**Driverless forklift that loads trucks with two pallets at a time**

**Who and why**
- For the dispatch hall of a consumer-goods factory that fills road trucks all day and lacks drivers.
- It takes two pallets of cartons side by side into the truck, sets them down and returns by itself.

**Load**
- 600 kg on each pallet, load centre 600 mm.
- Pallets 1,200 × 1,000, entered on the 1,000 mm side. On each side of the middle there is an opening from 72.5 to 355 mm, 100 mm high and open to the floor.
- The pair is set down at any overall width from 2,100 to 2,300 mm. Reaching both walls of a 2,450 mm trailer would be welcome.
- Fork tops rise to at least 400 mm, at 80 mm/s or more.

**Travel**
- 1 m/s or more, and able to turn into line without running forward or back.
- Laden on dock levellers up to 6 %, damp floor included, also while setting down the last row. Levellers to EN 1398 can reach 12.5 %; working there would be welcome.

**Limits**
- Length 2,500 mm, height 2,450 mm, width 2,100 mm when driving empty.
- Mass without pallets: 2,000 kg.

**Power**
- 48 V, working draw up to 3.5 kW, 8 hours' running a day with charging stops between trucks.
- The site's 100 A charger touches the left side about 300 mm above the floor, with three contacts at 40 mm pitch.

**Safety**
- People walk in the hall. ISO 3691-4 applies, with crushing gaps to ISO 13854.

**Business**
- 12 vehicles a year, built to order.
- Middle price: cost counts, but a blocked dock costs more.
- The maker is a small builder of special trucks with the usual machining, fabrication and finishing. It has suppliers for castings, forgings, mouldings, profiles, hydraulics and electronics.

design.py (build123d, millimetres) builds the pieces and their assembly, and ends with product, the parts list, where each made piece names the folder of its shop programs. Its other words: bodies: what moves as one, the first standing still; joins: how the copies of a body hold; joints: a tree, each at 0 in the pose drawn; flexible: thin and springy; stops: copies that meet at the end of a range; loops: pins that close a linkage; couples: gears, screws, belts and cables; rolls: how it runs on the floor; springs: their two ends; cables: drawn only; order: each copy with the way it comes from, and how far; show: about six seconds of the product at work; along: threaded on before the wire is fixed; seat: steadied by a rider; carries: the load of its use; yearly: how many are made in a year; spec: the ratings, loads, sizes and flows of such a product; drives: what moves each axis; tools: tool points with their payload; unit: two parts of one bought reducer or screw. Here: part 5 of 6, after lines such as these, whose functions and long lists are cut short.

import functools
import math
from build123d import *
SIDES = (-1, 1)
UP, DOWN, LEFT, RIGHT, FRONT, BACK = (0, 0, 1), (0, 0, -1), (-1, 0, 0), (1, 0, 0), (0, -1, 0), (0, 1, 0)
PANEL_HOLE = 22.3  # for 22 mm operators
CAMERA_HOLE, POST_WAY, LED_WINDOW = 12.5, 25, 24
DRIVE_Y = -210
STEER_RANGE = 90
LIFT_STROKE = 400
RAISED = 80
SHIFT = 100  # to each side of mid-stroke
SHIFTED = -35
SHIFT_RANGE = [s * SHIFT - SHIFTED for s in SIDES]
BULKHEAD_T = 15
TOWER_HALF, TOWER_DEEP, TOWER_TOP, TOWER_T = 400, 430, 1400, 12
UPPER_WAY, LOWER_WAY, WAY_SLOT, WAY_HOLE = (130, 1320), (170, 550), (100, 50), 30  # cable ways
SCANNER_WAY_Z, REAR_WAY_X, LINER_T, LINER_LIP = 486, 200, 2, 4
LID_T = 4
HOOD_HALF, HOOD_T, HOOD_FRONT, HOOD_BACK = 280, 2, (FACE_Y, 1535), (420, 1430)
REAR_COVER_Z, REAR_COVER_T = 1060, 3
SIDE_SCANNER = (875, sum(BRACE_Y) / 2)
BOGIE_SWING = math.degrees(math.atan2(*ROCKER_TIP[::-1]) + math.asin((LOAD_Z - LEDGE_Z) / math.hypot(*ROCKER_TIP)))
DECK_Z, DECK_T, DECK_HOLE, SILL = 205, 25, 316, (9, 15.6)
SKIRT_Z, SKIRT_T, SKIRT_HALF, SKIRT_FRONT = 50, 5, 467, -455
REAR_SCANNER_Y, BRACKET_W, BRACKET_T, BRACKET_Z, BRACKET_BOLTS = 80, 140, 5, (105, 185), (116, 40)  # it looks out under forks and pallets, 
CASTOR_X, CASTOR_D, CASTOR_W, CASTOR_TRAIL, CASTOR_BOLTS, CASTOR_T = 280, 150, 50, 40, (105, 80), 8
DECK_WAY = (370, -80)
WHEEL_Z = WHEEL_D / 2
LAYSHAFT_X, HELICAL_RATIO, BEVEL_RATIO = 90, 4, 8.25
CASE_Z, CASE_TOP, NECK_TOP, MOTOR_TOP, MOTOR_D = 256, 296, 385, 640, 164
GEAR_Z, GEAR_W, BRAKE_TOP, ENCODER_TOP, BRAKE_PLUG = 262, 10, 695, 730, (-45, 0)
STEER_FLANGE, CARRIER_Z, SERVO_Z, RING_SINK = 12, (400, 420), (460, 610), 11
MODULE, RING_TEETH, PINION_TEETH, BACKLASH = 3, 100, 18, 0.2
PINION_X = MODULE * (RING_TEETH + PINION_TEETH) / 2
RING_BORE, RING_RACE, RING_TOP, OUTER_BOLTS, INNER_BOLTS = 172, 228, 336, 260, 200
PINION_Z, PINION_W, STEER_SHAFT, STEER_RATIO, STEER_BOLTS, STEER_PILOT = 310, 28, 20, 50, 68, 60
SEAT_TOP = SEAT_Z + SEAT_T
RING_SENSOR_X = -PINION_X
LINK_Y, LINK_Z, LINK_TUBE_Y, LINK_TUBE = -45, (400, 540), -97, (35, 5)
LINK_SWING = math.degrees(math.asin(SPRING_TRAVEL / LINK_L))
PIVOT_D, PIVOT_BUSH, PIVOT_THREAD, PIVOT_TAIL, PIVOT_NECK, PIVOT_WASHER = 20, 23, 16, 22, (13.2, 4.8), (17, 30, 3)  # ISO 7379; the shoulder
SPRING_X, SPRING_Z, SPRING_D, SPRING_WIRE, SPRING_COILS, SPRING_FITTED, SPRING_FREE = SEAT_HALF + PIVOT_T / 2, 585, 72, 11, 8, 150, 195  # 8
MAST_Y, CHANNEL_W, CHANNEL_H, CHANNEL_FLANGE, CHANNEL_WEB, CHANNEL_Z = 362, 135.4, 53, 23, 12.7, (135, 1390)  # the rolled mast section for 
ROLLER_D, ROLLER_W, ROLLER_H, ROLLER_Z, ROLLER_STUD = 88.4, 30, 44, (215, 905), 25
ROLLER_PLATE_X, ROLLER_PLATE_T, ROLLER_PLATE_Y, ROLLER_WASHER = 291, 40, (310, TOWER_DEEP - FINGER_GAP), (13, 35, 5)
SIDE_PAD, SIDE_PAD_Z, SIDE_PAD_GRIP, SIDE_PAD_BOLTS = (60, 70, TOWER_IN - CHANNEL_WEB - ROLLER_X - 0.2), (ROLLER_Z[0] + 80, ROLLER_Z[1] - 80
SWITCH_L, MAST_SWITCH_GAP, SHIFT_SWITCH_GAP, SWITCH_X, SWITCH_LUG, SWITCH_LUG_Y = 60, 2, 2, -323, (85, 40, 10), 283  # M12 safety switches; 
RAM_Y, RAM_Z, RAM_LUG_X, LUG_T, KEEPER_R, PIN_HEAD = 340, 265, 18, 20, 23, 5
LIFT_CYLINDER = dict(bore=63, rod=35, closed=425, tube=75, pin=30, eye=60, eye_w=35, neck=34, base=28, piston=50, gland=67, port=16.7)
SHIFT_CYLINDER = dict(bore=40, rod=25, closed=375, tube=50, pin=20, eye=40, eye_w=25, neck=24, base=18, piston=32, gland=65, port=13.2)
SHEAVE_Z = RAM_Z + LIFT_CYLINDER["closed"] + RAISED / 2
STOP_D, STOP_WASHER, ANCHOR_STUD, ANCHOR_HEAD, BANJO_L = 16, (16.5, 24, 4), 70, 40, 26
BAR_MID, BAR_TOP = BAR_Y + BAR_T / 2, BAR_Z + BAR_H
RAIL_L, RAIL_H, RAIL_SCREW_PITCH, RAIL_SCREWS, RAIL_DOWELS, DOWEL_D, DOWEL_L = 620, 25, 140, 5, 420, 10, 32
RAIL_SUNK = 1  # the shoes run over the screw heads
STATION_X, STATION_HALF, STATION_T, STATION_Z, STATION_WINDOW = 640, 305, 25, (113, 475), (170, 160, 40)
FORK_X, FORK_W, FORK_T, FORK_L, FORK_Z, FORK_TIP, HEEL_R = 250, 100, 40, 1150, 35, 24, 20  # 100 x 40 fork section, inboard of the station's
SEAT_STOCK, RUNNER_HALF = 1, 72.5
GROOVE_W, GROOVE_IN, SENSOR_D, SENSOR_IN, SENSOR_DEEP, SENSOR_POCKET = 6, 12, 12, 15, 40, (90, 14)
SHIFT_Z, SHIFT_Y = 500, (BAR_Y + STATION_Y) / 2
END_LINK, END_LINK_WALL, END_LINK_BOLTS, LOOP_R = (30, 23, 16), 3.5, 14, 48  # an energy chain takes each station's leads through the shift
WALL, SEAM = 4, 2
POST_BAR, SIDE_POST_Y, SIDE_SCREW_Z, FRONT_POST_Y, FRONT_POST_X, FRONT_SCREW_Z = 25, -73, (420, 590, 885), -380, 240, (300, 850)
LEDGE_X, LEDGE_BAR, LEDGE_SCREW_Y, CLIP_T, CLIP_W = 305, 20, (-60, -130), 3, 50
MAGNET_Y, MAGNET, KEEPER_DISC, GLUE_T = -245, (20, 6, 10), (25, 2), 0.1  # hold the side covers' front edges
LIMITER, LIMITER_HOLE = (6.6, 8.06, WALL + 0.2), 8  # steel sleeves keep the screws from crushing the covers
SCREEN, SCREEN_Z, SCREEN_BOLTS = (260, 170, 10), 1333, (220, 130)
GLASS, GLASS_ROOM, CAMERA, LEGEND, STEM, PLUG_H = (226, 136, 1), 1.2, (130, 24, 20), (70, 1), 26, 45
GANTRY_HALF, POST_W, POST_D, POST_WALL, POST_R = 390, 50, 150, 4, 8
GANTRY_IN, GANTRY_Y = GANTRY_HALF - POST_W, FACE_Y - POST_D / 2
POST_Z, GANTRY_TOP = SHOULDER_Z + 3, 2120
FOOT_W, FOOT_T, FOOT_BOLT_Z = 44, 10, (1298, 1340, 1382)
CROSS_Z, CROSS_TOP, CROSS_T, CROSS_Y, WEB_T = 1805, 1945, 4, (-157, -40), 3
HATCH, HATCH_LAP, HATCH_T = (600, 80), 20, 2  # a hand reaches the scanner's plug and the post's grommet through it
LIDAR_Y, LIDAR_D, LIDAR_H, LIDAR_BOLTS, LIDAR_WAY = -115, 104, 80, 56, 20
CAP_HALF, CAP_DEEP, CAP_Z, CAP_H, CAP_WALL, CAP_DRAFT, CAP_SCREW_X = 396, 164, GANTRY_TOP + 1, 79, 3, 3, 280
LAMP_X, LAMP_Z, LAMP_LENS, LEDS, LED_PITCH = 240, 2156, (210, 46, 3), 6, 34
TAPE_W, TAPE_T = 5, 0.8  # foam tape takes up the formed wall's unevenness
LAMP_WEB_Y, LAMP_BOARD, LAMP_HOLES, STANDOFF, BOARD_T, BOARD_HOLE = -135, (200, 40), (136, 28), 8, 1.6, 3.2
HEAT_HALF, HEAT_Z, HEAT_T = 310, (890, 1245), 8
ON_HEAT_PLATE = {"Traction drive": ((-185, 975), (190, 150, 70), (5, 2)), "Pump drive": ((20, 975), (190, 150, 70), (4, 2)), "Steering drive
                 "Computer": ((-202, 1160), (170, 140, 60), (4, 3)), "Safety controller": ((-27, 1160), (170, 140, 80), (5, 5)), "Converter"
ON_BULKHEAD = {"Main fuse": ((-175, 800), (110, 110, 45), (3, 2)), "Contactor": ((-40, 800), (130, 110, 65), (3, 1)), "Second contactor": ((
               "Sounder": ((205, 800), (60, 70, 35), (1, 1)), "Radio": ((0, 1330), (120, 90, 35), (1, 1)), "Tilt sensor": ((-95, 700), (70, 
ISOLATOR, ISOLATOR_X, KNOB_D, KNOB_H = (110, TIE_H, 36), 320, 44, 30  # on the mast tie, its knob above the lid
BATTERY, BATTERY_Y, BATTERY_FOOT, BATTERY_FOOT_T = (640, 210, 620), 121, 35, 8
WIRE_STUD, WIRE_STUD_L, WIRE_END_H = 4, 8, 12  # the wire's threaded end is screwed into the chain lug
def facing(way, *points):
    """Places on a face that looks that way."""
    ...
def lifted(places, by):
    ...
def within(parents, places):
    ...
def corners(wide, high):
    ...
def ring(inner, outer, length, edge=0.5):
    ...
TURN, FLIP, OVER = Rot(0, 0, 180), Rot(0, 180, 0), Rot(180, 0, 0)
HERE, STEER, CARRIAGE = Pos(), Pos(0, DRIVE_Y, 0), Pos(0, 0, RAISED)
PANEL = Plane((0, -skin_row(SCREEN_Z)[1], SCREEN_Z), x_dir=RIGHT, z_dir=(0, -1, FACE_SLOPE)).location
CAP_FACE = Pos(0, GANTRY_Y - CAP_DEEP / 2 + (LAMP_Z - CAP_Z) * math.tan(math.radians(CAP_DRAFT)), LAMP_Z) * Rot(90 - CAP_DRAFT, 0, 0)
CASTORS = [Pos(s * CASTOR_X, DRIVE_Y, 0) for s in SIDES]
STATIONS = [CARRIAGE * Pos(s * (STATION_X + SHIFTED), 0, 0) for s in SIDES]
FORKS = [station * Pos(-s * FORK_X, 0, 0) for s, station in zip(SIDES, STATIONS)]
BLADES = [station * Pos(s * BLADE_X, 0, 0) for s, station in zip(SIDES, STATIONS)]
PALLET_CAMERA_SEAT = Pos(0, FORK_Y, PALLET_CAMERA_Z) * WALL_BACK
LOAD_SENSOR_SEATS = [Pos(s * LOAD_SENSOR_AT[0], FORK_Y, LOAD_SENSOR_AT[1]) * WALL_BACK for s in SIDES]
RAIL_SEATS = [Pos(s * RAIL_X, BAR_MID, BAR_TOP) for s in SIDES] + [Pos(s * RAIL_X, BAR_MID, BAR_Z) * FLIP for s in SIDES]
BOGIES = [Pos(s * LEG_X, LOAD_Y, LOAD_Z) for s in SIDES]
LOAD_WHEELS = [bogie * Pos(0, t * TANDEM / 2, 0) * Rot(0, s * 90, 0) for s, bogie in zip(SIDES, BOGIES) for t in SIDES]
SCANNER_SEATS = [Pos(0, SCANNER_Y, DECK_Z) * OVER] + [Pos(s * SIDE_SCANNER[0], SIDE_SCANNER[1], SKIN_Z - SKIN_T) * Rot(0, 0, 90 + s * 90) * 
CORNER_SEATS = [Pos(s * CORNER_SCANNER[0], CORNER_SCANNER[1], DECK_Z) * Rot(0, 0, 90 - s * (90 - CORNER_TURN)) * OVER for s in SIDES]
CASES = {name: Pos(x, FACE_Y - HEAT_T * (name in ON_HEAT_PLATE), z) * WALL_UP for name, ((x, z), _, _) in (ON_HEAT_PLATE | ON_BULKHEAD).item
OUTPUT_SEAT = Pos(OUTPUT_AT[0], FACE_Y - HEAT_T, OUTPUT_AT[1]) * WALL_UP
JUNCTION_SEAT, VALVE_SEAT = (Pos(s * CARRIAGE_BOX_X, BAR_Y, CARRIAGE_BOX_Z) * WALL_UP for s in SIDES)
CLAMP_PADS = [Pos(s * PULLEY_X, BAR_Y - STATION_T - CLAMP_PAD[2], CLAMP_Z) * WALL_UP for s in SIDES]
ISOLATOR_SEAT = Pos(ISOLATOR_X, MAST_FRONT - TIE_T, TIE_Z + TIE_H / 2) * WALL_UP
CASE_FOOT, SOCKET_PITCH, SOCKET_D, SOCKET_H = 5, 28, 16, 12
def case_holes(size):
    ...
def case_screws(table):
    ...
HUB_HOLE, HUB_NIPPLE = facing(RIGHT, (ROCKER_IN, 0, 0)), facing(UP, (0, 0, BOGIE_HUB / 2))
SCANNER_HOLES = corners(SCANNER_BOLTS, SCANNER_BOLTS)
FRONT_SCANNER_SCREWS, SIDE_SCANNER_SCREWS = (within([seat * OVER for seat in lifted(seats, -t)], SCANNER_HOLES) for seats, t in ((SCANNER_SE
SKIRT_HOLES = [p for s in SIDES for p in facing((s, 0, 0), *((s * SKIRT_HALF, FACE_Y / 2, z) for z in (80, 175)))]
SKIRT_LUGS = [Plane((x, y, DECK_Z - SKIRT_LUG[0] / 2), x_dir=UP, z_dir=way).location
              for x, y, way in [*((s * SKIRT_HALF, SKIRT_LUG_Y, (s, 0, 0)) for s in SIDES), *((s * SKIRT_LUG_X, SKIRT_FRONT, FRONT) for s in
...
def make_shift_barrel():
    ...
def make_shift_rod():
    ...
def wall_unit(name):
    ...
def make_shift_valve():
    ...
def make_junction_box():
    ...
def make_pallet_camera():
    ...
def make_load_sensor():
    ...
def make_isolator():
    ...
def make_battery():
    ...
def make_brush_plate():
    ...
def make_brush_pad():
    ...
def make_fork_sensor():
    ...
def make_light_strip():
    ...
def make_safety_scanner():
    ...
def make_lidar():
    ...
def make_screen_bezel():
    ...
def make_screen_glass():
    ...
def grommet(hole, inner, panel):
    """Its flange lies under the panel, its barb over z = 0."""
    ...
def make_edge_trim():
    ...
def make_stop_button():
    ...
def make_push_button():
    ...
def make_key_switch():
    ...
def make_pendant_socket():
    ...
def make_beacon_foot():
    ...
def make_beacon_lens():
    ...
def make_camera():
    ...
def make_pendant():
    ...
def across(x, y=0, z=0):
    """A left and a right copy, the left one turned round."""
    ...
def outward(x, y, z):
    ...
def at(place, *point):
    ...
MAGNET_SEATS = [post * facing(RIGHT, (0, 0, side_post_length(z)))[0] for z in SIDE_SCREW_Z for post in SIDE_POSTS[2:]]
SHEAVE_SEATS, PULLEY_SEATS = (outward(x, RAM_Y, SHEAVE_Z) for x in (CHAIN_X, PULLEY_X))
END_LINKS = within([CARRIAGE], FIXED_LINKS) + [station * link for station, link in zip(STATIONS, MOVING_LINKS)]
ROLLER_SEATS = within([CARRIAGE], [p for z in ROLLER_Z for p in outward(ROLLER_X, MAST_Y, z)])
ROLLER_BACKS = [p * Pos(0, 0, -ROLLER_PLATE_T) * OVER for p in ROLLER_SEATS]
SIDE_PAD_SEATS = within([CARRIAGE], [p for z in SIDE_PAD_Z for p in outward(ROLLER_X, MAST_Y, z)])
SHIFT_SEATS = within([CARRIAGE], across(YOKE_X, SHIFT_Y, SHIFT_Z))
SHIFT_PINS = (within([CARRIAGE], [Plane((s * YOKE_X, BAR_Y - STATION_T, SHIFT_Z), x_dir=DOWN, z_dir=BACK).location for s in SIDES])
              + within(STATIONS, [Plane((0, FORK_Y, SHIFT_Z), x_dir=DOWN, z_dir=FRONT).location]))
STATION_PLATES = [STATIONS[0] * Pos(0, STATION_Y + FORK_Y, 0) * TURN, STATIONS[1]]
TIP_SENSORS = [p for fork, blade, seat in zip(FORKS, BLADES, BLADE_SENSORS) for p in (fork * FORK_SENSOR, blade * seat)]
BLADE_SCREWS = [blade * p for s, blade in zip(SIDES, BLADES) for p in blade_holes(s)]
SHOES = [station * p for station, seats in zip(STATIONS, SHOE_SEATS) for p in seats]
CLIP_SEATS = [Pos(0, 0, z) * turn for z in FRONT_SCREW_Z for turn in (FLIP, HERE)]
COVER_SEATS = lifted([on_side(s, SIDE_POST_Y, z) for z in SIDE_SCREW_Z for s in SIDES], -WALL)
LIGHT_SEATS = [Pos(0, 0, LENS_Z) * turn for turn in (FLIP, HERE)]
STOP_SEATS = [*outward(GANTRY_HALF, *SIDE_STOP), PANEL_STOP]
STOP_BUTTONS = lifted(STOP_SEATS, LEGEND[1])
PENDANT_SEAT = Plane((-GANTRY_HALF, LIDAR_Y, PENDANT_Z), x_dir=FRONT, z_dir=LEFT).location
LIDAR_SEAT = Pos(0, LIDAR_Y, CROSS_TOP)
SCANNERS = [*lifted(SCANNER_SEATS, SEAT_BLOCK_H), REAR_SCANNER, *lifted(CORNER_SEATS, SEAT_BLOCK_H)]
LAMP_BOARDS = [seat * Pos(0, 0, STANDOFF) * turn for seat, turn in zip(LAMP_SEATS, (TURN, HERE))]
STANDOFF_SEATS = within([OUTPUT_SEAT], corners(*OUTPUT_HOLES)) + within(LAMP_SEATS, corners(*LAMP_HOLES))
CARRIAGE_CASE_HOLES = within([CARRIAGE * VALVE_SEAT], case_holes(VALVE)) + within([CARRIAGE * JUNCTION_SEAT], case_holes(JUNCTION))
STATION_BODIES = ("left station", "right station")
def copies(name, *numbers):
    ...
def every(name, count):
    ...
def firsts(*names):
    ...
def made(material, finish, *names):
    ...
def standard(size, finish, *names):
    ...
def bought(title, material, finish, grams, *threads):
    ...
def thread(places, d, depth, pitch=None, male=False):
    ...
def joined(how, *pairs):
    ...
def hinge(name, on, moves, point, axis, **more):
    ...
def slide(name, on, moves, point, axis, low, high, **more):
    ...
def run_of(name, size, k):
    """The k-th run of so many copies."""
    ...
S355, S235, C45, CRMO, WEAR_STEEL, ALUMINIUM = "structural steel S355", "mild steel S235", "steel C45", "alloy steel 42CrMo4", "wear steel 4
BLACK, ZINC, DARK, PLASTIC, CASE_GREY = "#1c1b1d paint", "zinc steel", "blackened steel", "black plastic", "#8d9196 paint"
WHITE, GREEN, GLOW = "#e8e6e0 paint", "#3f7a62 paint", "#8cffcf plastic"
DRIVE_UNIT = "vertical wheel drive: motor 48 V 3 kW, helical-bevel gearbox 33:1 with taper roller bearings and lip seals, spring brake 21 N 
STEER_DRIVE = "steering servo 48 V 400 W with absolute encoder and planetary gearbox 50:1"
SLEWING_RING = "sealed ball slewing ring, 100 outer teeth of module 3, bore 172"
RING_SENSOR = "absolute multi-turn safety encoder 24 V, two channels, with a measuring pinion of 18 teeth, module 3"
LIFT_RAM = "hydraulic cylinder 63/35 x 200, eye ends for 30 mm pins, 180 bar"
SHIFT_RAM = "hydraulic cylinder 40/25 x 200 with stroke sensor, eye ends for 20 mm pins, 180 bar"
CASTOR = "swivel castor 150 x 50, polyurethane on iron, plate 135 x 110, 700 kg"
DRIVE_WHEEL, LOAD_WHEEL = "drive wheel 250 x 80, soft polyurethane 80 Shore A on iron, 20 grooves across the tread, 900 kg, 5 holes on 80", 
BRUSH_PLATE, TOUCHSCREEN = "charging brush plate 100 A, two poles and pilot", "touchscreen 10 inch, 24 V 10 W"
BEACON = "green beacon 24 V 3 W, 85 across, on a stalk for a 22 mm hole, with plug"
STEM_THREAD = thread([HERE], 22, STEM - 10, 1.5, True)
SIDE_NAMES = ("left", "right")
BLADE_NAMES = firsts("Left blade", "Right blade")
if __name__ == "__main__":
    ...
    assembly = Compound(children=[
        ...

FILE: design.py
        CARRIAGE * make_carriage_tie(),  # Carriage tie-1
        CARRIAGE * make_chain_lug(),  # Chain lug-1
        CARRIAGE * make_yoke(),  # Yoke-1
        *[CARRIAGE * p * make_clamp_pad() for p in CLAMP_PADS],  # Clamp pad
        CARRIAGE * make_chain_tray(),  # Chain tray-1
        *[p * make_end_link() for p in END_LINKS],  # End link
        *[p * sunk_screw(4, 12) for p in lifted(within(END_LINKS, END_LINK_HOLES), END_LINK_WALL)],  # End link screw
        *[p * make_pin_boss() for p in lifted(SHIFT_PINS, STATION_T)],  # Pin boss
        *[p * make_mast_roller() for p in ROLLER_SEATS],  # Mast roller
        *[p * sleeve(*ROLLER_WASHER) for p in ROLLER_BACKS],  # Roller washer
        *[p * socket_screw(12, 25) for p in lifted(ROLLER_BACKS, ROLLER_WASHER[2])],  # Roller screw
        *[p * make_side_pad() for p in SIDE_PAD_SEATS],  # Side pad
        *[p * socket_screw(12, 45) for p in lifted(within(SIDE_PAD_SEATS, SIDE_PAD_HOLES), SIDE_PAD_GRIP)],  # Side pad screw
        *[CARRIAGE * p * make_rail() for p in RAIL_SEATS],  # Rail
        *[CARRIAGE * p * make_dowel() for p in lifted(within(RAIL_SEATS, DOWEL_HOLES), -DOWEL_L / 2)],  # Rail dowel
        *[CARRIAGE * p * sunk_screw(10, 45) for p in lifted(within(RAIL_SEATS, RAIL_HOLES), RAIL_H - RAIL_SUNK)],  # Rail screw
        CARRIAGE * VALVE_SEAT * make_shift_valve(),  # Shift valve-1
        CARRIAGE * JUNCTION_SEAT * make_junction_box(),  # Junction box-1
        *[p * socket_screw(5, 12) for p in lifted(CARRIAGE_CASE_HOLES, CASE_FOOT)],  # Carriage case screw
        *[p * make_shift_barrel() for p in SHIFT_SEATS],  # Shift barrel
        *[p * Pos(SHIFT + SHIFTED, 0, 0) * make_shift_rod() for p in SHIFT_SEATS],  # Shift rod
        *[p * make_shift_pin() for p in SHIFT_PINS],  # Shift pin
        *[p * circlip(SHIFT_CYLINDER["pin"]) for p in lifted(SHIFT_PINS, SHIFT_GRIP)],  # Small circlip
        *[p * make_station_plate() for p in STATION_PLATES],  # Station plate
        *[p * make_blade_seat() for p in (BLADES[0] * Pos(FORK_T - SEAT_STOCK, 0, 0), BLADES[1])],  # Blade seat
        *[p * make_shoe() for p in SHOES],  # Shoe
        *[p * socket_screw(12, 45) for p in lifted(within(SHOES, SHOE_HOLES), STATION_T)],  # Shoe screw
        *[p * make_grease_nipple() for p in within(SHOES, NIPPLE_SEAT) + within(BOGIES, HUB_NIPPLE)],  # Grease nipple
        *[p * make_fork() for p in FORKS],  # Fork
        BLADES[0] * make_left_blade(),  # Left blade-1
        BLADES[1] * make_right_blade(),  # Right blade-1
        *[p * sunk_screw(12, 60) for p in within(FORKS, FORK_HOLES)],  # Fork screw
        *[p * socket_screw(12, 65) for p in BLADE_SCREWS],  # Blade screw
        *[p * make_fork_sensor() for p in TIP_SENSORS],  # Fork sensor
        *[p * PALLET_CAMERA_SEAT * make_pallet_camera() for p in STATIONS],  # Pallet camera
        *[p * seat * make_load_sensor() for p, seat in zip(STATIONS, LOAD_SENSOR_SEATS)],  # Load sensor
        *[station * p * socket_screw(5, 12) for station, holes in zip(STATIONS, STATION_CASE_HOLES) for p in lifted(holes, CASE_FOOT)],  # Station case screw

        *[p * make_edge_trim() for p in BULKHEAD_WAYS],  # Edge trim
        *[p * grommet(WAY_HOLE, 24, DECK_T) for p in facing(DOWN, *((s * DECK_WAY[0], DECK_WAY[1], DECK_Z) for s in SIDES))],  # Deck grommet
        *[p * grommet(WAY_HOLE, 24, TOWER_T) for p in outward(TOWER_HALF, SIDE_SCANNER[1], SCANNER_WAY_Z)],  # Tower grommet
        REAR_WAY[0] * grommet(WAY_HOLE, 24, BULKHEAD_T),  # Bulkhead grommet-1
        HERE * make_battery(),  # Battery-1
        *[p * socket_screw(10, 20) for p in lifted(BATTERY_HOLES, BATTERY_FOOT_T)],  # Battery screw
        ISOLATOR_SEAT * make_isolator(),  # Isolator-1
        *[ISOLATOR_SEAT * p * socket_screw(5, 12) for p in lifted(case_holes(ISOLATOR), CASE_FOOT)],  # Isolator screw
        HERE * make_heat_plate(),  # Heat plate-1
        *[p * socket_screw(8, 20) for p in lifted(HEAT_HOLES, HEAT_T)],  # Heat plate screw
        CASES["Traction drive"] * wall_unit("Traction drive"),  # Traction drive-1
        CASES["Pump drive"] * wall_unit("Pump drive"),  # Pump drive-1
        CASES["Steering drive"] * wall_unit("Steering drive"),  # Steering drive-1
        CASES["Computer"] * wall_unit("Computer"),  # Computer-1
        CASES["Safety controller"] * wall_unit("Safety controller"),  # Safety controller-1
        CASES["Converter"] * wall_unit("Converter"),  # Converter-1
        CASES["Main fuse"] * wall_unit("Main fuse"),  # Main fuse-1
        *[CASES[name] * wall_unit(name) for name in ("Contactor", "Second contactor")],  # Contactor
        CASES["Sounder"] * wall_unit("Sounder"),  # Sounder-1
        CASES["Radio"] * wall_unit("Radio"),  # Radio-1
        CASES["Tilt sensor"] * wall_unit("Tilt sensor"),  # Tilt sensor-1
        *[p * socket_screw(5, 12) for p in lifted(case_screws(ON_HEAT_PLATE | ON_BULKHEAD), CASE_FOOT)],  # Case screw
        OUTPUT_SEAT * Pos(0, 0, STANDOFF) * make_output_board(),  # Output board-1
        *[p * make_lamp_board() for p in LAMP_BOARDS],  # Lamp board
        *[p * make_standoff() for p in STANDOFF_SEATS],  # Standoff
        *[p * socket_screw(3, 6) for p in lifted(STANDOFF_SEATS, STANDOFF + BOARD_T)],  # Board screw
        HERE * make_brush_plate(),  # Brush plate-1
        *[p * make_brush_pad() for p in PAD_SEATS],  # Brush pad
        *[p * socket_screw(6, 16) for p in lifted(CHARGER_HOLES, CASE_FOOT)],  # Brush plate screw
        *[p * make_scanner_seat() for p in SCANNER_SEATS + CORNER_SEATS],  # Scanner seat

        *[p * make_safety_scanner() for p in SCANNERS],  # Safety scanner
        *[p * sunk_screw(5, 80) for p in FRONT_SCANNER_SCREWS],  # Front scanner screw
        *[p * sunk_screw(5, 60) for p in SIDE_SCANNER_SCREWS],  # Side scanner screw
        HERE * make_scanner_bracket(),  # Scanner bracket-1
        *[p * sunk_screw(5, 16) for p in REAR_SCANNER_SCREWS],  # Rear scanner screw
        *[p * socket_screw(6, 16) for p in lifted(BRACKET_HOLES, BRACKET_T)],  # Bracket screw

        HERE * make_skirt(),  # Skirt-1
        *[p * button_screw(6, 16) for p in lifted(SKIRT_HOLES + SKIRT_LUGS, SKIRT_T)],  # Skirt screw
        *[p * make_light_tape() for p in LIGHT_SEATS],  # Light tape
        *[p * make_light_lens() for p in LIGHT_SEATS],  # Light lens
        *[p * make_light_strip() for p in LIGHT_SEATS],  # Light strip
        HERE * make_front_cover(),  # Front cover-1
        *[p * make_cover_clip() for p in CLIP_SEATS],  # Cover clip
        *[p * button_screw(6, 16) for z in FRONT_SCREW_Z for p in outward(FRONT_POST_X + CLIP_T, FRONT_POST_Y, z)],  # Clip screw
        HERE * make_left_cover(),  # Left cover-1
        HERE * make_right_cover(),  # Right cover-1
        *[p * button_screw(6, 16) for p in lifted(COVER_SEATS, LIMITER[2])],  # Cover screw
        *[p * sleeve(*LIMITER) for p in COVER_SEATS + LEDGE_HOLES],  # Cover sleeve
        *[p * make_pot_magnet() for p in MAGNET_SEATS],  # Cover magnet
        *[p * ring(0, *KEEPER_DISC, 0.3) for p in lifted(MAGNET_SEATS, MAGNET[1])],  # Keeper disc
        HERE * make_console(),  # Console-1
        HERE * make_console_seal(),  # Console seal-1
        *[p * button_screw(6, 16) for p in lifted(LEDGE_HOLES, LIMITER[2])],  # Console screw
        PANEL * make_screen_bezel(),  # Screen bezel-1
        PANEL * Pos(0, 0, SCREEN[2]) * make_screen_glass(),  # Screen glass-1
        *[PANEL * p * Pos(0, 0, -WALL) * OVER * socket_screw(4, 10) for p in SCREEN_HOLES],  # Screen screw
        *[p * sleeve(PANEL_HOLE, *LEGEND) for p in STOP_SEATS],  # Stop legend
        *[p * make_stop_button() for p in STOP_BUTTONS],  # Stop button
        *[p * make_push_button() for p in BUTTON_SEATS[1:]],  # Push button
        BUTTON_SEATS[0] * make_key_switch(),  # Key switch-1
        BEACON_SEAT * make_beacon_foot(),  # Beacon foot-1
        BEACON_SEAT * make_beacon_lens(),  # Beacon lens-1
        SOCKET_SEAT * make_pendant_socket(),  # Pendant socket-1
        *[p * nut(22, 27, 3) for p in lifted([*BUTTON_SEATS, PANEL_STOP, BEACON_SEAT, SOCKET_SEAT], -WALL - 3)],  # Panel nut
        CAMERA_SEAT * make_camera(),  # Camera-1
        CAMERA_SEAT * Pos(0, 0, -WALL - 3) * sleeve(13, 37, 3),  # Camera washer-1
        CAMERA_SEAT * Pos(0, 0, -WALL - 9) * nut(12, 18, 6),  # Camera nut-1
        PENDANT_SEAT * make_pendant(),  # Pendant-1
        HERE * make_lid(),  # Lid-1
        HERE * make_hood(),  # Hood-1
        *[Pos(s * (HOOD_HALF - HOOD_T / 2), 0, 0) * make_hood_cheek() for s in SIDES],  # Hood cheek
        *[p * button_screw(6, 16) for p in lifted(LID_HOLES, LID_T)],  # Lid screw
        HERE * make_rear_cover(),  # Rear cover-1
        *[p * button_screw(6, 12) for p in lifted(REAR_HOLES, REAR_COVER_T)],  # Rear cover screw

        HERE * make_left_post(),  # Left post-1
        HERE * make_right_post(),  # Right post-1
        GROMMET_SEAT * Pos(0, 0, -POST_WALL) * OVER * grommet(POST_WAY, 19, POST_WALL),  # Grommet-1
        Pos(0, GANTRY_Y, GANTRY_TOP - POST_W / 2) * make_top_bar(),  # Top bar-1
        *[Pos(s * (GANTRY_IN - FOOT_W / 2), 0, 0) * make_gantry_foot() for s in SIDES],  # Gantry foot
        *[p * socket_screw(10, 25) for p in lifted(FOOT_HOLES, FOOT_T)],  # Gantry screw
        Pos(0, 0, CROSS_Z) * make_crossbar_bottom(),  # Crossbar bottom-1
        Pos(0, 0, CROSS_TOP - CROSS_T) * make_crossbar_top(),  # Crossbar top-1
        Pos(0, CROSS_Y[0] + 1 + WEB_T / 2, CROSS_Z + CROSS_T) * make_crossbar_web(),  # Crossbar web-1
        HATCH_SEAT * make_crossbar_back(),  # Crossbar back-1
        HATCH_SEAT * make_crossbar_cover(),  # Crossbar cover-1
        *[HATCH_SEAT * p * button_screw(5, 10) for p in lifted(HATCH_HOLES, HATCH_T)],  # Crossbar screw
        Pos(0, 0, CROSS_Z + CROSS_T) * make_crossbar_nose(),  # Crossbar nose-1
        *[p * make_gusset() for s, y in zip(SIDES, CROSS_Y) for p in across(GANTRY_IN, y - s * CROSS_T, CROSS_Z)],  # Gusset
        LIDAR_SEAT * make_lidar(),  # Mapping scanner-1
        *[p * Pos(0, 0, CROSS_TOP - CROSS_T) * OVER * socket_screw(6, 12) for p in LIDAR_HOLES],  # Mapping scanner screw
        HERE * make_lamp_rail(),  # Lamp rail-1
        HERE * make_cap(),  # Cap-1
        *[CAP_FACE * Pos(s * LAMP_X, 0) * make_lens_tape() for s in SIDES],  # Lens tape
        *[CAP_FACE * Pos(s * LAMP_X, 0, TAPE_T) * make_cap_lens() for s in SIDES],  # Cap lens
        *[p * button_screw(5, 10) for p in lifted(CAP_HOLES, CAP_WALL)],  # Cap screw
    ])

product = {
    "name": "Two-station truck-loading forklift AGV",
    "yearly": 12,
    "pieces": {
        **made(S355, BLACK, "Bulkhead", "Deck", "Lower beam", "Upper beam", "Rear beam", "End plate", "Leg", "Rocker", "Bogie hub", "Tower side", "Tower floor", "Shelf", "Mast tie", "Ram lug", "Switch lug",
               "Wing deck", "Brace plate", "Brace skin", "Link bracket", "Side post", "Front post", "Console ledge", "Drive seat", "Seat cheek", "Link arm", "Link tube", "Spring arm",
               "Skirt lug", "Ram collar", "Carriage bar", "Roller plate", "Carriage tie", "Chain lug", "Yoke", "Clamp pad", "Chain tray", "Pin boss", "Station plate", "Blade seat"),
        **made(S235, BLACK, "Lid", "Hood", "Hood cheek", "Rear cover", "Left post", "Right post", "Top bar", "Gantry foot", "Crossbar bottom", "Crossbar top", "Crossbar web", "Crossbar back", "Crossbar cover",
               "Crossbar nose", "Gusset", "Lamp rail", "Scanner bracket"),
        **made(S235, "#2b2a2b paint", "Skirt"),
        **made(S235, ZINC, "Cover clip", "Wheel spacer", "Bearing spacer"),
        **made(C45, DARK, "Spring cup", "Spring cap", "Sheave", "Rail"),
        **made(CRMO, DARK, "Pinion", "Load axle", "Bogie pin", "Ram pin", "Shift pin", "Sheave shaft"),
        **made(WEAR_STEEL, BLACK, "Left blade", "Right blade"),
        **made("phosphor bronze", "bronze", "Shoe", "Side pad"),
        **made("spring steel", "#b02a22 paint", "Spring"),
        **made(ALUMINIUM, "aluminium", "Heat plate", "Name plate"),
        **made(ALUMINIUM, "black anodised aluminium", "Scanner seat"),
        **made("ABS", WHITE, "Front cover", "Cap"),
        **made("ABS", GREEN, "Left cover", "Right cover"),
        **made("ABS", "#5a5858 paint", "Console"),
        **made("acrylic", GLOW, "Light lens", "Cap lens"),
        **made("FR4", "green plastic", "Output board", "Lamp board"),

        "Gear case": bought(DRIVE_UNIT, "cast iron", CASE_GREY, 27000, thread(OUTER_HOLES, 10, 19)),
        "Output shaft": bought(DRIVE_UNIT, "steel", "bright steel", 4400, thread(WHEEL_HOLES, 12, 21.8)),
        "Layshaft": bought(DRIVE_UNIT, "steel", "bright steel", 1600),
        "Traction rotor": bought(DRIVE_UNIT, "steel", "bright steel", 8000),
        "Traction stator": bought(DRIVE_UNIT, "aluminium and copper", "aluminium", 15000),
        "Traction brake": bought(DRIVE_UNIT, "steel", ZINC, 3400),
        "Traction encoder": bought(DRIVE_UNIT, "aluminium", PLASTIC, 250),
        "Drive rim": bought(DRIVE_WHEEL, "cast iron", BLACK, 6800),
        "Drive tyre": bought(DRIVE_WHEEL, "polyurethane", "#2a2523 plastic", 1650),
        "Toothed ring": bought(SLEWING_RING, "steel", DARK, 8200),
        "Inner ring": bought(SLEWING_RING, "steel", DARK, 6100, thread(INNER_HOLES, 10, 30)),
        "Steering gearbox": bought(STEER_DRIVE, "steel", ZINC, 2400),
        "Steering output": bought(STEER_DRIVE, "steel", "bright steel", 800, thread(facing(DOWN, (0, 0, PINION_Z + 0.5)), 8, 19)),
        "Steering stator": bought(STEER_DRIVE, "aluminium and copper", BLACK, 1200),
        "Steering rotor": bought(STEER_DRIVE, "steel", "bright steel", 450),
        "Castor plate": bought(CASTOR, "steel", DARK, 1400),
        "Castor fork": bought(CASTOR, "steel", DARK, 2100),
        "Castor wheel": bought(CASTOR, "polyurethane on iron", "#2a2523 plastic", 2900),
        "Load wheel core": bought(LOAD_WHEEL, "steel", DARK, 800),
        "Load wheel tread": bought(LOAD_WHEEL, "polyurethane", "#2a2523 plastic", 160),
        **standard("BEARING 6205", "bright steel", "Wheel bearing inner", "Wheel bearing outer"),
        "Roll pin": bought("slotted spring pin ISO 8752 4 x 36, heavy duty", "spring steel", DARK, 2.2),
        "Grease nipple": bought("grease nipple M6, DIN 71412 A, straight", "zinc steel", ZINC, 3.1, thread([HERE], 6, 5.5, male=True)),
        "Mast channel": bought("hot-rolled mast section 135.4 x 53, 18MnNb6, track 89.4, supplied cut to 1,255 and tapped", "steel 18MnNb6", BLACK, 35000, thread(STOP_HOLES, STOP_D, CHANNEL_WEB)),
        "Fork": bought("forged bolt-on fork arm 100 x 40 x 1,150, ISO 2330, quenched and tempered, with bore and groove for a tip sensor", "alloy steel", BLACK, 44000, thread([FORK_SENSOR], SENSOR_D, SENSOR_DEEP + 2, 1)),
        "Link bush": bought("wrapped composite bush 20 x 23 x 20", "steel, bronze and PTFE", "bronze", 15.2),
        "Bogie bush": bought("wrapped bronze bush 20 x 23 x 20, with grease pockets", "bronze", "bronze", 17),
        "Sheave bush": bought("wrapped composite bush 30 x 34 x 30", "steel, bronze and PTFE", "bronze", 45.2),
        "Pivot screw": bought("shoulder screw 20 x 50, M16, ISO 7379, 12.9", "alloy steel 12.9", DARK, 223, thread([Pos(0, 0, -PIVOT_NECK[1])], PIVOT_THREAD, PIVOT_TAIL - PIVOT_NECK[1], male=True)),
        "Thrust washer": bought("sintered bronze thrust washer 20 x 35 x 3", "bronze", "bronze", 13.5),
        "Stop washer": bought("steel spacer ring 16.5 x 24 x 4, zinc plated", "zinc steel", ZINC, 7.5),
        "Camera washer": bought("large or penny washer ISO7093 M12, 37 x 3, zinc steel", "mild steel", ZINC, 22.2),
        "Hose clip": bought("P-clip 10 mm, band 15 wide, rubber-lined steel, M6", "zinc steel", ZINC, 10.8),
        "Hose clamp": bought("twin hose clamp DIN 3015-3 for 2 x 10, with steel cover plate", "polypropylene and steel", PLASTIC, 42),
        "Hose pulley": bought("double hose pulley for a forklift mast, 170 x 40, for two 10 mm hoses, bore 30", "oil-filled nylon", PLASTIC, 480),
        "End link": bought("end link of an energy chain 23 x 16 x 430, bend radius 48", "nylon", PLASTIC, 6),
        "Cover magnet": bought("neodymium pot magnet 20 x 6 with M6 stud, 140 N", "steel and neodymium magnet", "nickel", 15, thread([HERE], 6, MAGNET[2], male=True)),
        "Keeper disc": bought("self-adhesive steel disc 25 x 2, for a magnet", "mild steel", ZINC, 7.7),
        "Pinion key": bought("parallel key DIN6885 A 6 x 6 x 25, steel C45", C45, "bright steel", 6.7),
        "Pinion washer": bought("large or penny washer ISO7093 M8, 24 x 2, zinc steel", "mild steel", ZINC, 6.2),
        "Roller washer": bought("heavy washer DIN 6340 M12, 35 x 5, hardened", C45, DARK, 32),
        "Large circlip": bought("shaft circlip DIN 471 30 x 1.5, groove 28.6 x 1.6", "spring steel", DARK, 3.2),
        "Small circlip": bought("shaft circlip DIN 471 20 x 1.2, groove 19 x 1.3", "spring steel", DARK, 1.3),
        "Mast roller": bought("combined mast bearing 88.4, 7 kN axial in its mast section, its side thrust roller set by an eccentric, stud 25", "bearing steel", "bright steel", 1750, thread(facing(DOWN, (0, 0, 1 - ROLLER_PLATE_T)), 12, 25)),
        "Chain anchor": bought("leaf chain anchor M16 for LH0844, with pin", "alloy steel", ZINC, 210, thread([HERE], 16, ANCHOR_STUD, male=True)),
        "Lift barrel": bought(LIFT_RAM, "steel", BLACK, 6176, thread([Pos(p) for p in ports(LIFT_CYLINDER)], LIFT_CYLINDER["port"], 12, 1.337)),
        "Lift rod": bought(LIFT_RAM, "steel, hard chromed", "chrome", 4186),
        "Shift barrel": bought(SHIFT_RAM, "steel", BLACK, 2583),
        "Shift rod": bought(SHIFT_RAM, "steel, hard chromed", "chrome", 1660),
        "Banjo": bought("banjo fitting G3/8 with hose-burst valve", "steel", ZINC, 110, thread([HERE], LIFT_CYLINDER["port"], 9, 1.337, True)),
        "Power pack": bought("hydraulic power pack 48 V 3 kW, 9.5 l/min, 5 l tank, relief valve 150 bar, lift and lowering valves 48 V, flow regulator, pressure transmitter", "steel and aluminium", CASE_GREY, 24000, thread(PACK_HOLES, 10, 25)),
        "Shift valve": bought("valve block with two 4/3 solenoid valves 24 V, closed centre, ports G1/4, port relief valves 85 bar on the bore sides and 145 bar on the rod sides", "aluminium", "aluminium", 3900),
        "Junction box": bought("safe input and output controller board with Ethernet switch, in a case, 24 V 5 W, IP67", "plastic", PLASTIC, 900),
        "Pallet camera": bought("depth camera for pallet finding, 24 V 5 W, IP67", "aluminium", PLASTIC, 300),
        "Load sensor": bought("photoelectric distance sensor, 24 V, IP67", "plastic", PLASTIC, 70),
        "Ring sensor": bought(RING_SENSOR, "aluminium", "aluminium", 520),
        "Sensor pinion": bought(RING_SENSOR, "steel", "bright steel", 240),
        "Safety switch": bought("inductive safety sensor M12 x 1, flush, 4 mm range, two monitored outputs, 24 V", "brass", "nickel", 40, thread([Pos(0, 0, SWITCH_L)], SENSOR_D, SWITCH_L, 1, True)),
        "Tilt sensor": bought("safety inclination sensor, two axes, two channels, gyro-compensated, 24 V", "aluminium", PLASTIC, 180),
        "Height encoder": bought("draw-wire encoder 1.25 m, CAN, 24 V", "aluminium", "aluminium", 650),
        "Wire end": bought("swaged threaded end M4 for 1 mm wire rope", "stainless steel", "stainless steel", 2.7, thread([HERE], WIRE_STUD, WIRE_STUD_L, male=True)),
        "Fork sensor": bought("photoelectric sensor M12, 24 V", "brass", "nickel", 25, thread([HERE], SENSOR_D, SENSOR_DEEP, 1, True)),
        "Battery": bought("LiFePO4 battery 48 V 230 Ah in a sealed case, with protection, management, thermistors, a 300 A fuse and a fused charge port", "steel case", "#33383d paint", 130000),
        "Isolator": bought("battery isolator switch 80 V 300 A, two poles, lockable", "plastic", "#c8201c plastic", 600),
        "Sounder": bought("warning sounder 24 V 3 W, 95 dB", "plastic", PLASTIC, 120),
        "Traction drive": bought("motor drive 48 V 200 A with safe torque off and CAN", "aluminium", PLASTIC, 2200),
        "Pump drive": bought("pump motor controller 48 V 200 A with two valve outputs and CAN", "aluminium", PLASTIC, 2000),
        "Steering drive": bought("servo drive 48 V 35 A with safe torque off and CAN", "aluminium", PLASTIC, 750),
        "Computer": bought("fanless vehicle computer 24 V 40 W", "aluminium", "aluminium", 1600),
        "Safety controller": bought("safety controller 24 V 8 W, two channels, with speed monitor, 2 A safe outputs and a fail-safe protocol over Ethernet and radio", "plastic", "#e5c21a plastic", 900),
        "Converter": bought("isolated converter 48 V to 24 V, 15 A, with fused outputs and an enable input", "aluminium", "aluminium", 650),
        "Main fuse": bought("fuse box 80 V with a 250 A main fuse, and 40 A and 15 A branch fuses", "plastic", PLASTIC, 350),
        "Contactor": bought("contactor 48 V 250 A with precharge and mirror contact, coil 24 V", "plastic", PLASTIC, 900),
        "Radio": bought("industrial wireless client 24 V 5 W", "plastic", PLASTIC, 300),
        "Brush plate": bought(BRUSH_PLATE, "glass-filled plastic", GREEN, 550),
        "Brush pad": bought(BRUSH_PLATE, "brass", "brass", 12),
        "Safety scanner": bought("safety laser scanner 275 degrees, 24 V 4 W", "aluminium", PLASTIC, 670, thread([OVER * p for p in SCANNER_HOLES], 5, 18)),
        "Mapping scanner": bought("3D lidar, 16 lines, 360 degrees, 24 V 10 W", "aluminium", DARK, 870, thread([OVER * p for p in corners(LIDAR_BOLTS, LIDAR_BOLTS)], 6, 11)),
        "Screen bezel": bought(TOUCHSCREEN, "aluminium", PLASTIC, 950, thread([OVER * p for p in SCREEN_HOLES], 4, 8)),
        "Screen glass": bought(TOUCHSCREEN, "glass", "#b9ccd8 plastic", 70),
        "Stop button": bought("emergency stop button 22 mm, 40 mm head, twist release, 2 NC, with a moulded-on lead that ends in an M12 plug", "plastic", "#c8201c plastic", 60, STEM_THREAD),
        "Stop legend": bought("yellow legend disc 70 for a 22 mm stop button", "plastic", "#f0b81c plastic", 4),
        "Push button": bought("push button 22 mm, 1 NO, with plug", "plastic", PLASTIC, 30, STEM_THREAD),
        "Key switch": bought("key switch 22 mm, three positions (off, automatic, manual), two contacts for each mode, with plug", "plastic", PLASTIC, 55, STEM_THREAD),
        "Beacon foot": bought(BEACON, "plastic", PLASTIC, 120, STEM_THREAD),
        "Beacon lens": bought(BEACON, "polycarbonate", GLOW, 110),
        "Pendant socket": bought("panel socket 22 mm, 12 poles, with angled plug", "plastic", PLASTIC, 45, STEM_THREAD),
        "Pendant": bought("hand control with a three-position, two-channel enabling switch and 150 N holding magnet, 24 V", "plastic and ferrite magnet", "#c9c6c4 plastic", 420),
        "Camera": bought("depth camera 24 V 3 W with M12 stud", "aluminium", PLASTIC, 140, thread([HERE], 12, STEM, male=True)),
        "Light strip": bought("flexible LED strip 24 V 7 W, green, potted", "polyurethane", GLOW, 35),
        "Cover sleeve": bought("knurled compression limiter M6, 8 x 4.2, zinc steel", "mild steel", ZINC, 0.6),
        "Grommet": bought("rubber grommet for a 25 mm hole, 25 x 19, 4 mm panel", "rubber", "black rubber", 4) | {"flexible": True},
        "Bulkhead grommet": bought("push-in rubber cable bush 30 x 24, for 15 mm plate", "rubber", "black rubber", 8) | {"flexible": True},
        "Deck grommet": bought("push-in rubber cable bush 30 x 24, for 25 mm plate", "rubber", "black rubber", 11) | {"flexible": True},
        "Tower grommet": bought("push-in rubber cable bush 30 x 24, for 12 mm plate", "rubber", "black rubber", 7) | {"flexible": True},
        "Lens tape": bought("double-sided acrylic foam tape, 5 wide, 0.8 thick, 480 long", "acrylic foam", "white plastic", 1.5) | {"flexible": True},
        "Light tape": bought("double-sided acrylic foam tape, 5 wide, 0.8 thick, 1,140 long", "acrylic foam", "white plastic", 3.5) | {"flexible": True},
        "Edge trim": bought("rubber edge trim for 15 mm plate, 250 long", "rubber", "black rubber", 17) | {"flexible": True},
        "Console seal": bought("self-adhesive EPDM sponge edge seal, 6 thick, with a cover lip, 1,100 long", "EPDM sponge rubber", "black rubber", 24) | {"flexible": True},
        "Panel nut": bought("thin panel nut M22x1.5, hexagon 27, 3 thick, brass", "brass", "nickel", 7.01, thread([OVER], 22, 3, 1.5)),
        "Standoff": bought("male-female hexagon standoff M3 x 8 + 6, 5.5 across flats, brass", "brass", "nickel", 1.78, thread([Pos(0, 0, -0.75)], 3, 5.25, male=True), thread([Pos(0, 0, STANDOFF)], 3, 6)),
        **standard("ISO2338 10x32", "bright steel", "Rail dowel"),
        **standard("ISO4032 M16", ZINC, "Anchor nut", "Pivot nut"),
        **standard("ISO7089 M16", ZINC, "Pivot washer"),
        **standard("ISO4035 M16", ZINC, "Anchor lock nut"),
        **standard("ISO4032 M12", ZINC, "Jack nut"),
        **standard("ISO4035 M12", ZINC, "Camera nut", "Jack lock nut"),
        **standard("ISO4035 M12x1", ZINC, "Switch nut"),
        **standard("ISO4017 M12x120", ZINC, "Jack screw"),
        **standard("ISO4762 M3x6", ZINC, "Board screw"),
        **standard("ISO4762 M4x10", ZINC, "Screen screw"),
        **standard("ISO4762 M5x12", ZINC, "Case screw", "Carriage case screw", "Station case screw", "Encoder screw", "Isolator screw", "Ring sensor screw"),
        **standard("ISO4762 M6x12", ZINC, "Mapping scanner screw", "Hose clip screw"),
        **standard("ISO4762 M6x16", ZINC, "Brush plate screw", "Keeper screw", "Bracket screw"),
        **standard("ISO4762 M6x30", ZINC, "Steering screw"),
        **standard("ISO4762 M6x40", ZINC, "Hose clamp screw"),
        **standard("ISO4762 M8x20", ZINC, "Heat plate screw"),
        **standard("ISO4762 M8x25", ZINC, "Collar screw"),
        **standard("ISO4762 M10x20", ZINC, "Battery screw"),
        **standard("ISO4762 M10x25", DARK, "Gantry screw"),
        **standard("ISO4762 M10x30", DARK, "Castor screw"),
        **standard("ISO4762 M10x35", ZINC, "Power pack screw"),
        **standard("ISO4762 M10x45", DARK, "Toothed ring screw", "Inner ring screw"),
        **standard("ISO4762 M12x25", DARK, "Roller screw"),
        **standard("ISO4762 M12x35", DARK, "Wheel screw"),
        **standard("ISO4762 M12x45", DARK, "Shoe screw", "Spring arm screw", "Side pad screw"),
        **standard("ISO4762 M12x65", DARK, "Blade screw"),
        **standard("ISO4762 M16x16", DARK, "Stop screw"),
        **standard("ISO7380 M5x10", ZINC, "Cap screw", "Crossbar screw"),
        **standard("ISO7380 M6x10", ZINC, "Beam screw"),
        **standard("ISO7380 M6x16", DARK, "Skirt screw", "Clip screw", "Cover screw", "Console screw", "Lid screw"),
        **standard("ISO7380 M6x12", DARK, "Rear cover screw"),
        **standard("ISO7380 M8x16", DARK, "Pinion screw"),
        **standard("ISO10642 M4x12", ZINC, "End link screw"),
        **standard("ISO10642 M5x16", DARK, "Rear scanner screw"),
        **standard("ISO10642 M5x60", DARK, "Side scanner screw"),
        **standard("ISO10642 M5x80", DARK, "Front scanner screw"),
        **standard("ISO10642 M10x45", DARK, "Rail screw"),
        **standard("ISO10642 M12x60", DARK, "Fork screw"),
    },
    "bodies": {
        "frame": ["Bulkhead-1"],
        "lower link": ["Link tube-1", *run_of("Link arm", 2, 0), *run_of("Link bush", 4, 0)],
        "upper link": ["Link tube-2", *run_of("Link arm", 2, 1), *run_of("Link bush", 4, 1)],
        "seat": [*firsts("Drive seat", "Inner ring", "Steering gearbox", "Steering stator", "Ring sensor"), *every("Ring sensor screw", 2), *every("Seat cheek", 2), *every("Spring cup", 2), *every("Inner ring screw", 8), *every("Steering screw", 4),
                 *(c for name in ("Pivot screw", "Thrust washer", "Pivot washer", "Pivot nut") for c in copies(name, 3, 4, 7, 8))],
        "pinion": firsts("Pinion", "Steering output", "Pinion key", "Pinion washer", "Pinion screw"),
        "steering rotor": ["Steering rotor-1"],
        "sensor pinion": ["Sensor pinion-1"],
        "drive head": [*firsts("Gear case", "Traction stator", "Traction brake", "Traction encoder", "Toothed ring"), *every("Toothed ring screw", 8)],
        "drive wheel": [*firsts("Output shaft", "Drive rim", "Drive tyre"), *every("Wheel screw", 5)],
        "layshaft": ["Layshaft-1"],
        "traction rotor": ["Traction rotor-1"],
        **{f"{side} castor": [f"Castor fork-{k + 1}"] for k, side in enumerate(SIDE_NAMES)},
        **{f"{side} castor wheel": [f"Castor wheel-{k + 1}"] for k, side in enumerate(SIDE_NAMES)},
        **{f"{side} bogie": [f"Bogie hub-{k + 1}", f"Grease nipple-{k + 9}", *run_of("Roll pin", 2, k + 1),
                             *(c for name, count in (("Rocker", 2), ("Bogie bush", 2), ("Load axle", 2), ("Bearing spacer", 2), ("Wheel spacer", 4), ("Wheel bearing inner", 4)) for c in run_of(name, count, k))]
           for k, side in enumerate(SIDE_NAMES)},
        **{f"load wheel {k + 1}": [f"Load wheel core-{k + 1}", f"Load wheel tread-{k + 1}", *run_of("Wheel bearing outer", 2, k)] for k in range(4)},
        "ram": ["Lift rod-1", "Sheave shaft-1", *every("Large circlip", 2)],
        **{f"{side} sheave": [f"Sheave-{k + 1}", f"Sheave bush-{k + 1}"] for k, side in enumerate(SIDE_NAMES)},
        **{f"{side} pulley": [f"Hose pulley-{k + 1}"] for k, side in enumerate(SIDE_NAMES)},
        "carriage": [*firsts("Carriage bar", "Carriage tie", "Chain lug", "Wire end", "Yoke", "Chain tray", "Shift valve", "Junction box"), *every("Rail screw", 4 * RAIL_SCREWS), *every("Side pad screw", 8), *every("Rail dowel", 8), *every("Carriage case screw", 8), *copies("Keeper screw", 2, 3),
                     *(c for name in ("Mast roller", "Roller washer", "Roller screw", "Side pad", "Rail", "End link screw") for c in every(name, 4)),
                     *(c for name in ("Roller plate", "Pin boss", "Shift pin", "Small circlip", "Clamp pad", "End link") for c in every(name, 2)), *copies("Safety switch", 2, 3), *copies("Switch nut", 2, 3),
                     *(c for name in ("Chain anchor", "Anchor nut", "Anchor lock nut", "Hose clamp", "Hose clamp screw", "Hose clip", "Hose clip screw") for c in copies(name, 3, 4))],
        **{body: [*(f"{name}-{k + 1}" for name in ("Station plate", "Blade seat", "Fork", "Pallet camera", "Load sensor")), BLADE_NAMES[k], f"Keeper screw-{k + 4}",
                  *(f"{name}-{k + 3}" for name in ("Pin boss", "Shift pin", "Small circlip", "End link")), *run_of("End link screw", 2, k + 2),
                  *(c for name, count in (("Shoe", 4), ("Shoe screw", 8), ("Grease nipple", 4), ("Fork screw", 4), ("Blade screw", 10), ("Fork sensor", 2), ("Station case screw", 8)) for c in run_of(name, count, k))]
           for k, body in enumerate(STATION_BODIES)},
        **{f"{side} {part}": [f"Shift {part}-{k + 1}"] for k, side in enumerate(SIDE_NAMES) for part in ("barrel", "rod")},
    },
    "joins": [  # screws, studs and nuts also get medium threadlocker, but none where they bear on plastic
        *joined("weld", *(("Bulkhead-1", c) for c in [*firsts("Deck", "Upper beam", "Tower floor", "Shelf"), *every("Tower side", 2), *every("Link bracket", 2), *every("Console ledge", 2)]),
                ("Upper beam-1", "Lower beam-1"), ("Tower floor-1", "Upper beam-1"), ("Tower floor-1", "Rear beam-1"),
                *((f"{name}-{n}", other.format(n)) for n in (1, 2) for name, others in {
                    "End plate": ("Lower beam-1", "Upper beam-1", "Rear beam-1"), "Leg": ("Lower beam-1", "Rear beam-1"), "Ram lug": ("Rear beam-1", "Tower floor-1"),
                    "Tower side": ("Upper beam-1", "Rear beam-1", "Tower floor-1", "Shelf-1", "Mast tie-1", "Mast channel-{}"), "Mast channel": ("Mast tie-1",),
                    "Wing deck": ("Upper beam-1", "Rear beam-1", "End plate-{}", "Tower side-{}"), "Front post": ("Deck-1",),
                    "Seat cheek": ("Drive seat-1",), "Roller plate": ("Carriage bar-1", "Carriage tie-1"), "Blade seat": ("Station plate-{}",), "Pin boss": ("Yoke-1",), "Hood cheek": ("Hood-1", "Lid-1")}.items() for other in others),
                *((f"Brace plate-{k + 1}", f"{name}-{k % 2 + 1}") for k in range(4) for name in ("Wing deck", "Tower side", "Brace skin")),
                ("Switch lug-1", "Tower side-1"), *((c, "Deck-1") for c in every("Side post", 4) + every("Skirt lug", 4)),
                *((f"{name}-{k + 1}", f"{middle}-{k // 2 + 1}") for k in range(4) for name, middle in (("Link arm", "Link tube"), ("Rocker", "Bogie hub"))),
                ("Chain tray-1", "Carriage bar-1"), *((c, "Yoke-1") for c in every("Clamp pad", 2)),
                ("Chain lug-1", "Carriage bar-1"), ("Yoke-1", "Carriage bar-1"), ("Pin boss-3", "Station plate-1"), ("Pin boss-4", "Station plate-2"), ("Hood-1", "Lid-1"),
                *((f"{post} post-1", c) for k, post in enumerate(("Left", "Right"))
                  for c in [*firsts("Top bar", "Crossbar top", "Crossbar bottom", "Crossbar web", "Crossbar back"), f"Gantry foot-{k + 1}", *copies("Gusset", k + 1, k + 3)]),
                *((plate, c) for plate in firsts("Crossbar top", "Crossbar bottom") for c in firsts("Crossbar nose", "Crossbar web", "Crossbar back")),
                *(("Crossbar bottom-1", c) for c in every("Gusset", 4)), ("Lamp rail-1", "Top bar-1")),
        *joined("press", *((f"Wheel bearing outer-{k + 1}", f"Load wheel core-{k // 2 + 1}") for k in range(8)),
                *zip(every("Roll pin", 6), every("Bogie pin", 2) + every("Load axle", 4)), *zip(every("Roll pin", 6), every("Leg", 2) + every("Rocker", 4)),
                *((f"Bogie bush-{k + 1}", f"Bogie hub-{k // 2 + 1}") for k in range(4)),
                *((f"Link bush-{k + 1}", f"Link arm-{k // 4 * 2 + k % 2 + 1}") for k in range(8)),
                *((c, "Carriage bar-1") for c in every("Rail dowel", 8)),
                *((c, "Brush plate-1") for c in every("Brush pad", 3)),  # the pads come moulded into the bought plate
                *zip(every("Cover sleeve", 10), firsts("Left cover", "Right cover") * 3 + ["Console-1"] * 4),
                *zip(every("Sheave bush", 2), every("Sheave", 2)), *zip(every("Spring cup", 2), every("Seat cheek", 2))),
        *joined("snap", *((c, "Sheave shaft-1") for c in every("Large circlip", 2)), *zip(every("Small circlip", 4), every("Shift pin", 4))),
        *joined("glue", ("Name plate-1", "Brace plate-1"), ("Console seal-1", "Console-1"), *((c, "Front cover-1") for c in every("Cover clip", 4)), *((c, "Skirt-1") for c in every("Light tape", 2)),
                *zip(every("Light lens", 2), every("Light tape", 2)), *zip(every("Light strip", 2), every("Light lens", 2)), *((c, "Cap-1") for c in every("Lens tape", 2)), *zip(every("Cap lens", 2), every("Lens tape", 2)),
                *zip(every("Keeper disc", 6), firsts("Left cover", "Right cover") * 3)),
        *joined("glue", *zip(every("Fork sensor", 4), ("Fork-1", BLADE_NAMES[0], "Fork-2", BLADE_NAMES[1]))),  # set flush, and potted in with their leads
        *joined("magnet", ("Pendant-1", "Left post-1"), *zip(every("Keeper disc", 6), every("Cover magnet", 6))),
    ],

    "joints": [
        hinge("suspension", "frame", "lower link", (0, LINK_Y, LINK_Z[0]), RIGHT, range=[-LINK_SWING, LINK_SWING]),
        hinge("upper link", "frame", "upper link", (0, LINK_Y, LINK_Z[1]), RIGHT),
        hinge("seat", "lower link", "seat", (0, DRIVE_Y, LINK_Z[0]), RIGHT),
        hinge("steering", "seat", "drive head", (0, DRIVE_Y, RING_TOP), UP, range=[-STEER_RANGE, STEER_RANGE]),
        hinge("pinion", "seat", "pinion", (PINION_X, DRIVE_Y, SEAT_TOP), UP),
        hinge("steering rotor", "seat", "steering rotor", (PINION_X, DRIVE_Y, SERVO_Z[0]), UP),
        hinge("sensor pinion", "seat", "sensor pinion", (RING_SENSOR_X, DRIVE_Y, SEAT_TOP), UP),
        hinge("traction", "drive head", "drive wheel", (0, DRIVE_Y, WHEEL_Z), RIGHT),
        hinge("layshaft", "drive head", "layshaft", (LAYSHAFT_X, DRIVE_Y, GEAR_Z), UP),
        hinge("traction rotor", "drive head", "traction rotor", (0, DRIVE_Y, NECK_TOP), UP),
        *(hinge(f"{side} castor", "frame", f"{side} castor", at(p, 0, 0, DECK_Z), UP) for side, p in zip(SIDE_NAMES, CASTORS)),
        *(hinge(f"{side} castor wheel", f"{side} castor", f"{side} castor wheel", at(p, 0, -CASTOR_TRAIL, CASTOR_D / 2), RIGHT) for side, p in zip(SIDE_NAMES, CASTORS)),
        *(hinge(f"{side} bogie", "frame", f"{side} bogie", p.position, RIGHT, range=[-BOGIE_SWING, BOGIE_SWING], holds_by="load") for side, p in zip(SIDE_NAMES, BOGIES)),
        *(hinge(f"load wheel {k + 1}", f"{SIDE_NAMES[k // 2]} bogie", f"load wheel {k + 1}", p.position, RIGHT) for k, p in enumerate(LOAD_WHEELS)),
        slide("lift", "frame", "carriage", (0, MAST_Y, ROLLER_Z[0] + RAISED), UP, -RAISED, LIFT_STROKE - RAISED),
        slide("ram", "frame", "ram", (0, RAM_Y, SHEAVE_Z), UP, -RAISED / 2, (LIFT_STROKE - RAISED) / 2),
        *(hinge(f"{side} {wheel}", "ram", f"{side} {wheel}", p.position, RIGHT) for wheel, seats in (("sheave", SHEAVE_SEATS), ("pulley", PULLEY_SEATS)) for side, p in zip(SIDE_NAMES, seats)),
        # Fork and blade pass the leg at every shift and height. Two pallets are set down over spans of 2,080 to 2,350; further out, the safety switches keep them above the legs
        *(slide(f"{side} shift", "carriage", body, at(p, 0, BAR_MID, BAR_TOP), (s, 0, 0), *SHIFT_RANGE) for s, side, body, p in zip(SIDES, SIDE_NAMES, STATION_BODIES, STATIONS)),
        *(hinge(f"{side} barrel", "carriage", f"{side} barrel", p.position, BACK) for side, p in zip(SIDE_NAMES, SHIFT_SEATS)),
        *(slide(f"{side} rod", f"{side} barrel", f"{side} rod", p.position, (s, 0, 0), *SHIFT_RANGE) for s, side, p in zip(SIDES, SIDE_NAMES, SHIFT_SEATS)),
    ],
    "loops": [{"between": ["upper link", "seat"], "at": [0, DRIVE_Y, LINK_Z[1]], "axis": list(RIGHT)},
              *({"between": [f"{side} rod", body], "at": list(at(p, 0, SHIFT_Y, SHIFT_Z)), "axis": list(BACK)} for side, body, p in zip(SIDE_NAMES, STATION_BODIES, STATIONS))],
    "stops": [
        {"joint": "suspension", "at": LINK_SWING, "between": ["Seat cheek-1", "Deck-1"]},
        {"joint": "suspension", "at": -LINK_SWING, "between": ["Spring cup-1", "Spring cap-1"]},
        *({"joint": f"{side} bogie", "at": s * BOGIE_SWING, "between": [f"Rocker-{2 * k + 1}", f"Leg-{k + 1}"]} for k, side in enumerate(SIDE_NAMES) for s in SIDES),
        {"joint": "lift", "at": -RAISED, "between": ["Mast roller-1", "Stop screw-1"]},
        {"joint": "lift", "at": LIFT_STROKE - RAISED, "between": ["Mast roller-3", "Stop screw-3"]},
        *({"joint": f"{side} shift", "at": end, "between": [f"Shift rod-{k + 1}", f"Shift barrel-{k + 1}"]} for k, side in enumerate(SIDE_NAMES) for end in SHIFT_RANGE),
    ],
    "couples": [
        {"follows": "pinion", "drive": "steering", "ratio": -RING_TEETH / PINION_TEETH, "between": ["Pinion-1", "Toothed ring-1"]},
        {"follows": "sensor pinion", "drive": "steering", "ratio": -RING_TEETH / PINION_TEETH, "between": ["Sensor pinion-1", "Toothed ring-1"]},
        {"follows": "steering rotor", "drive": "pinion", "ratio": STEER_RATIO, "between": ["Steering rotor-1", "Steering output-1"], "unit": True},
        {"follows": "layshaft", "drive": "traction", "ratio": BEVEL_RATIO, "between": ["Layshaft-1", "Output shaft-1"], "unit": True},
        {"follows": "traction rotor", "drive": "layshaft", "ratio": -HELICAL_RATIO, "between": ["Traction rotor-1", "Layshaft-1"], "unit": True},
        {"follows": "ram", "drive": "lift", "ratio": 0.5, "cable": True},  # it is the ram that drives the carriage, by the chains, and weight that brings both down
    ],
    "springs": [{"copy": f"Spring-{k + 1}", "from": ["seat", [s * SPRING_X, DRIVE_Y, SPRING_Z]], "to": ["frame", [s * SPRING_X, DRIVE_Y, SPRING_Z + SPRING_FITTED]]} for k, s in enumerate(SIDES)],
    "rolls": {"along": list(BACK), "driven_by": "traction",
              "wheels": [["traction", "Drive tyre-1"], *([f"{side} castor wheel", f"Castor wheel-{k + 1}"] for k, side in enumerate(SIDE_NAMES)), *([f"load wheel {n}", f"Load wheel tread-{n}"] for n in range(1, 5))]},
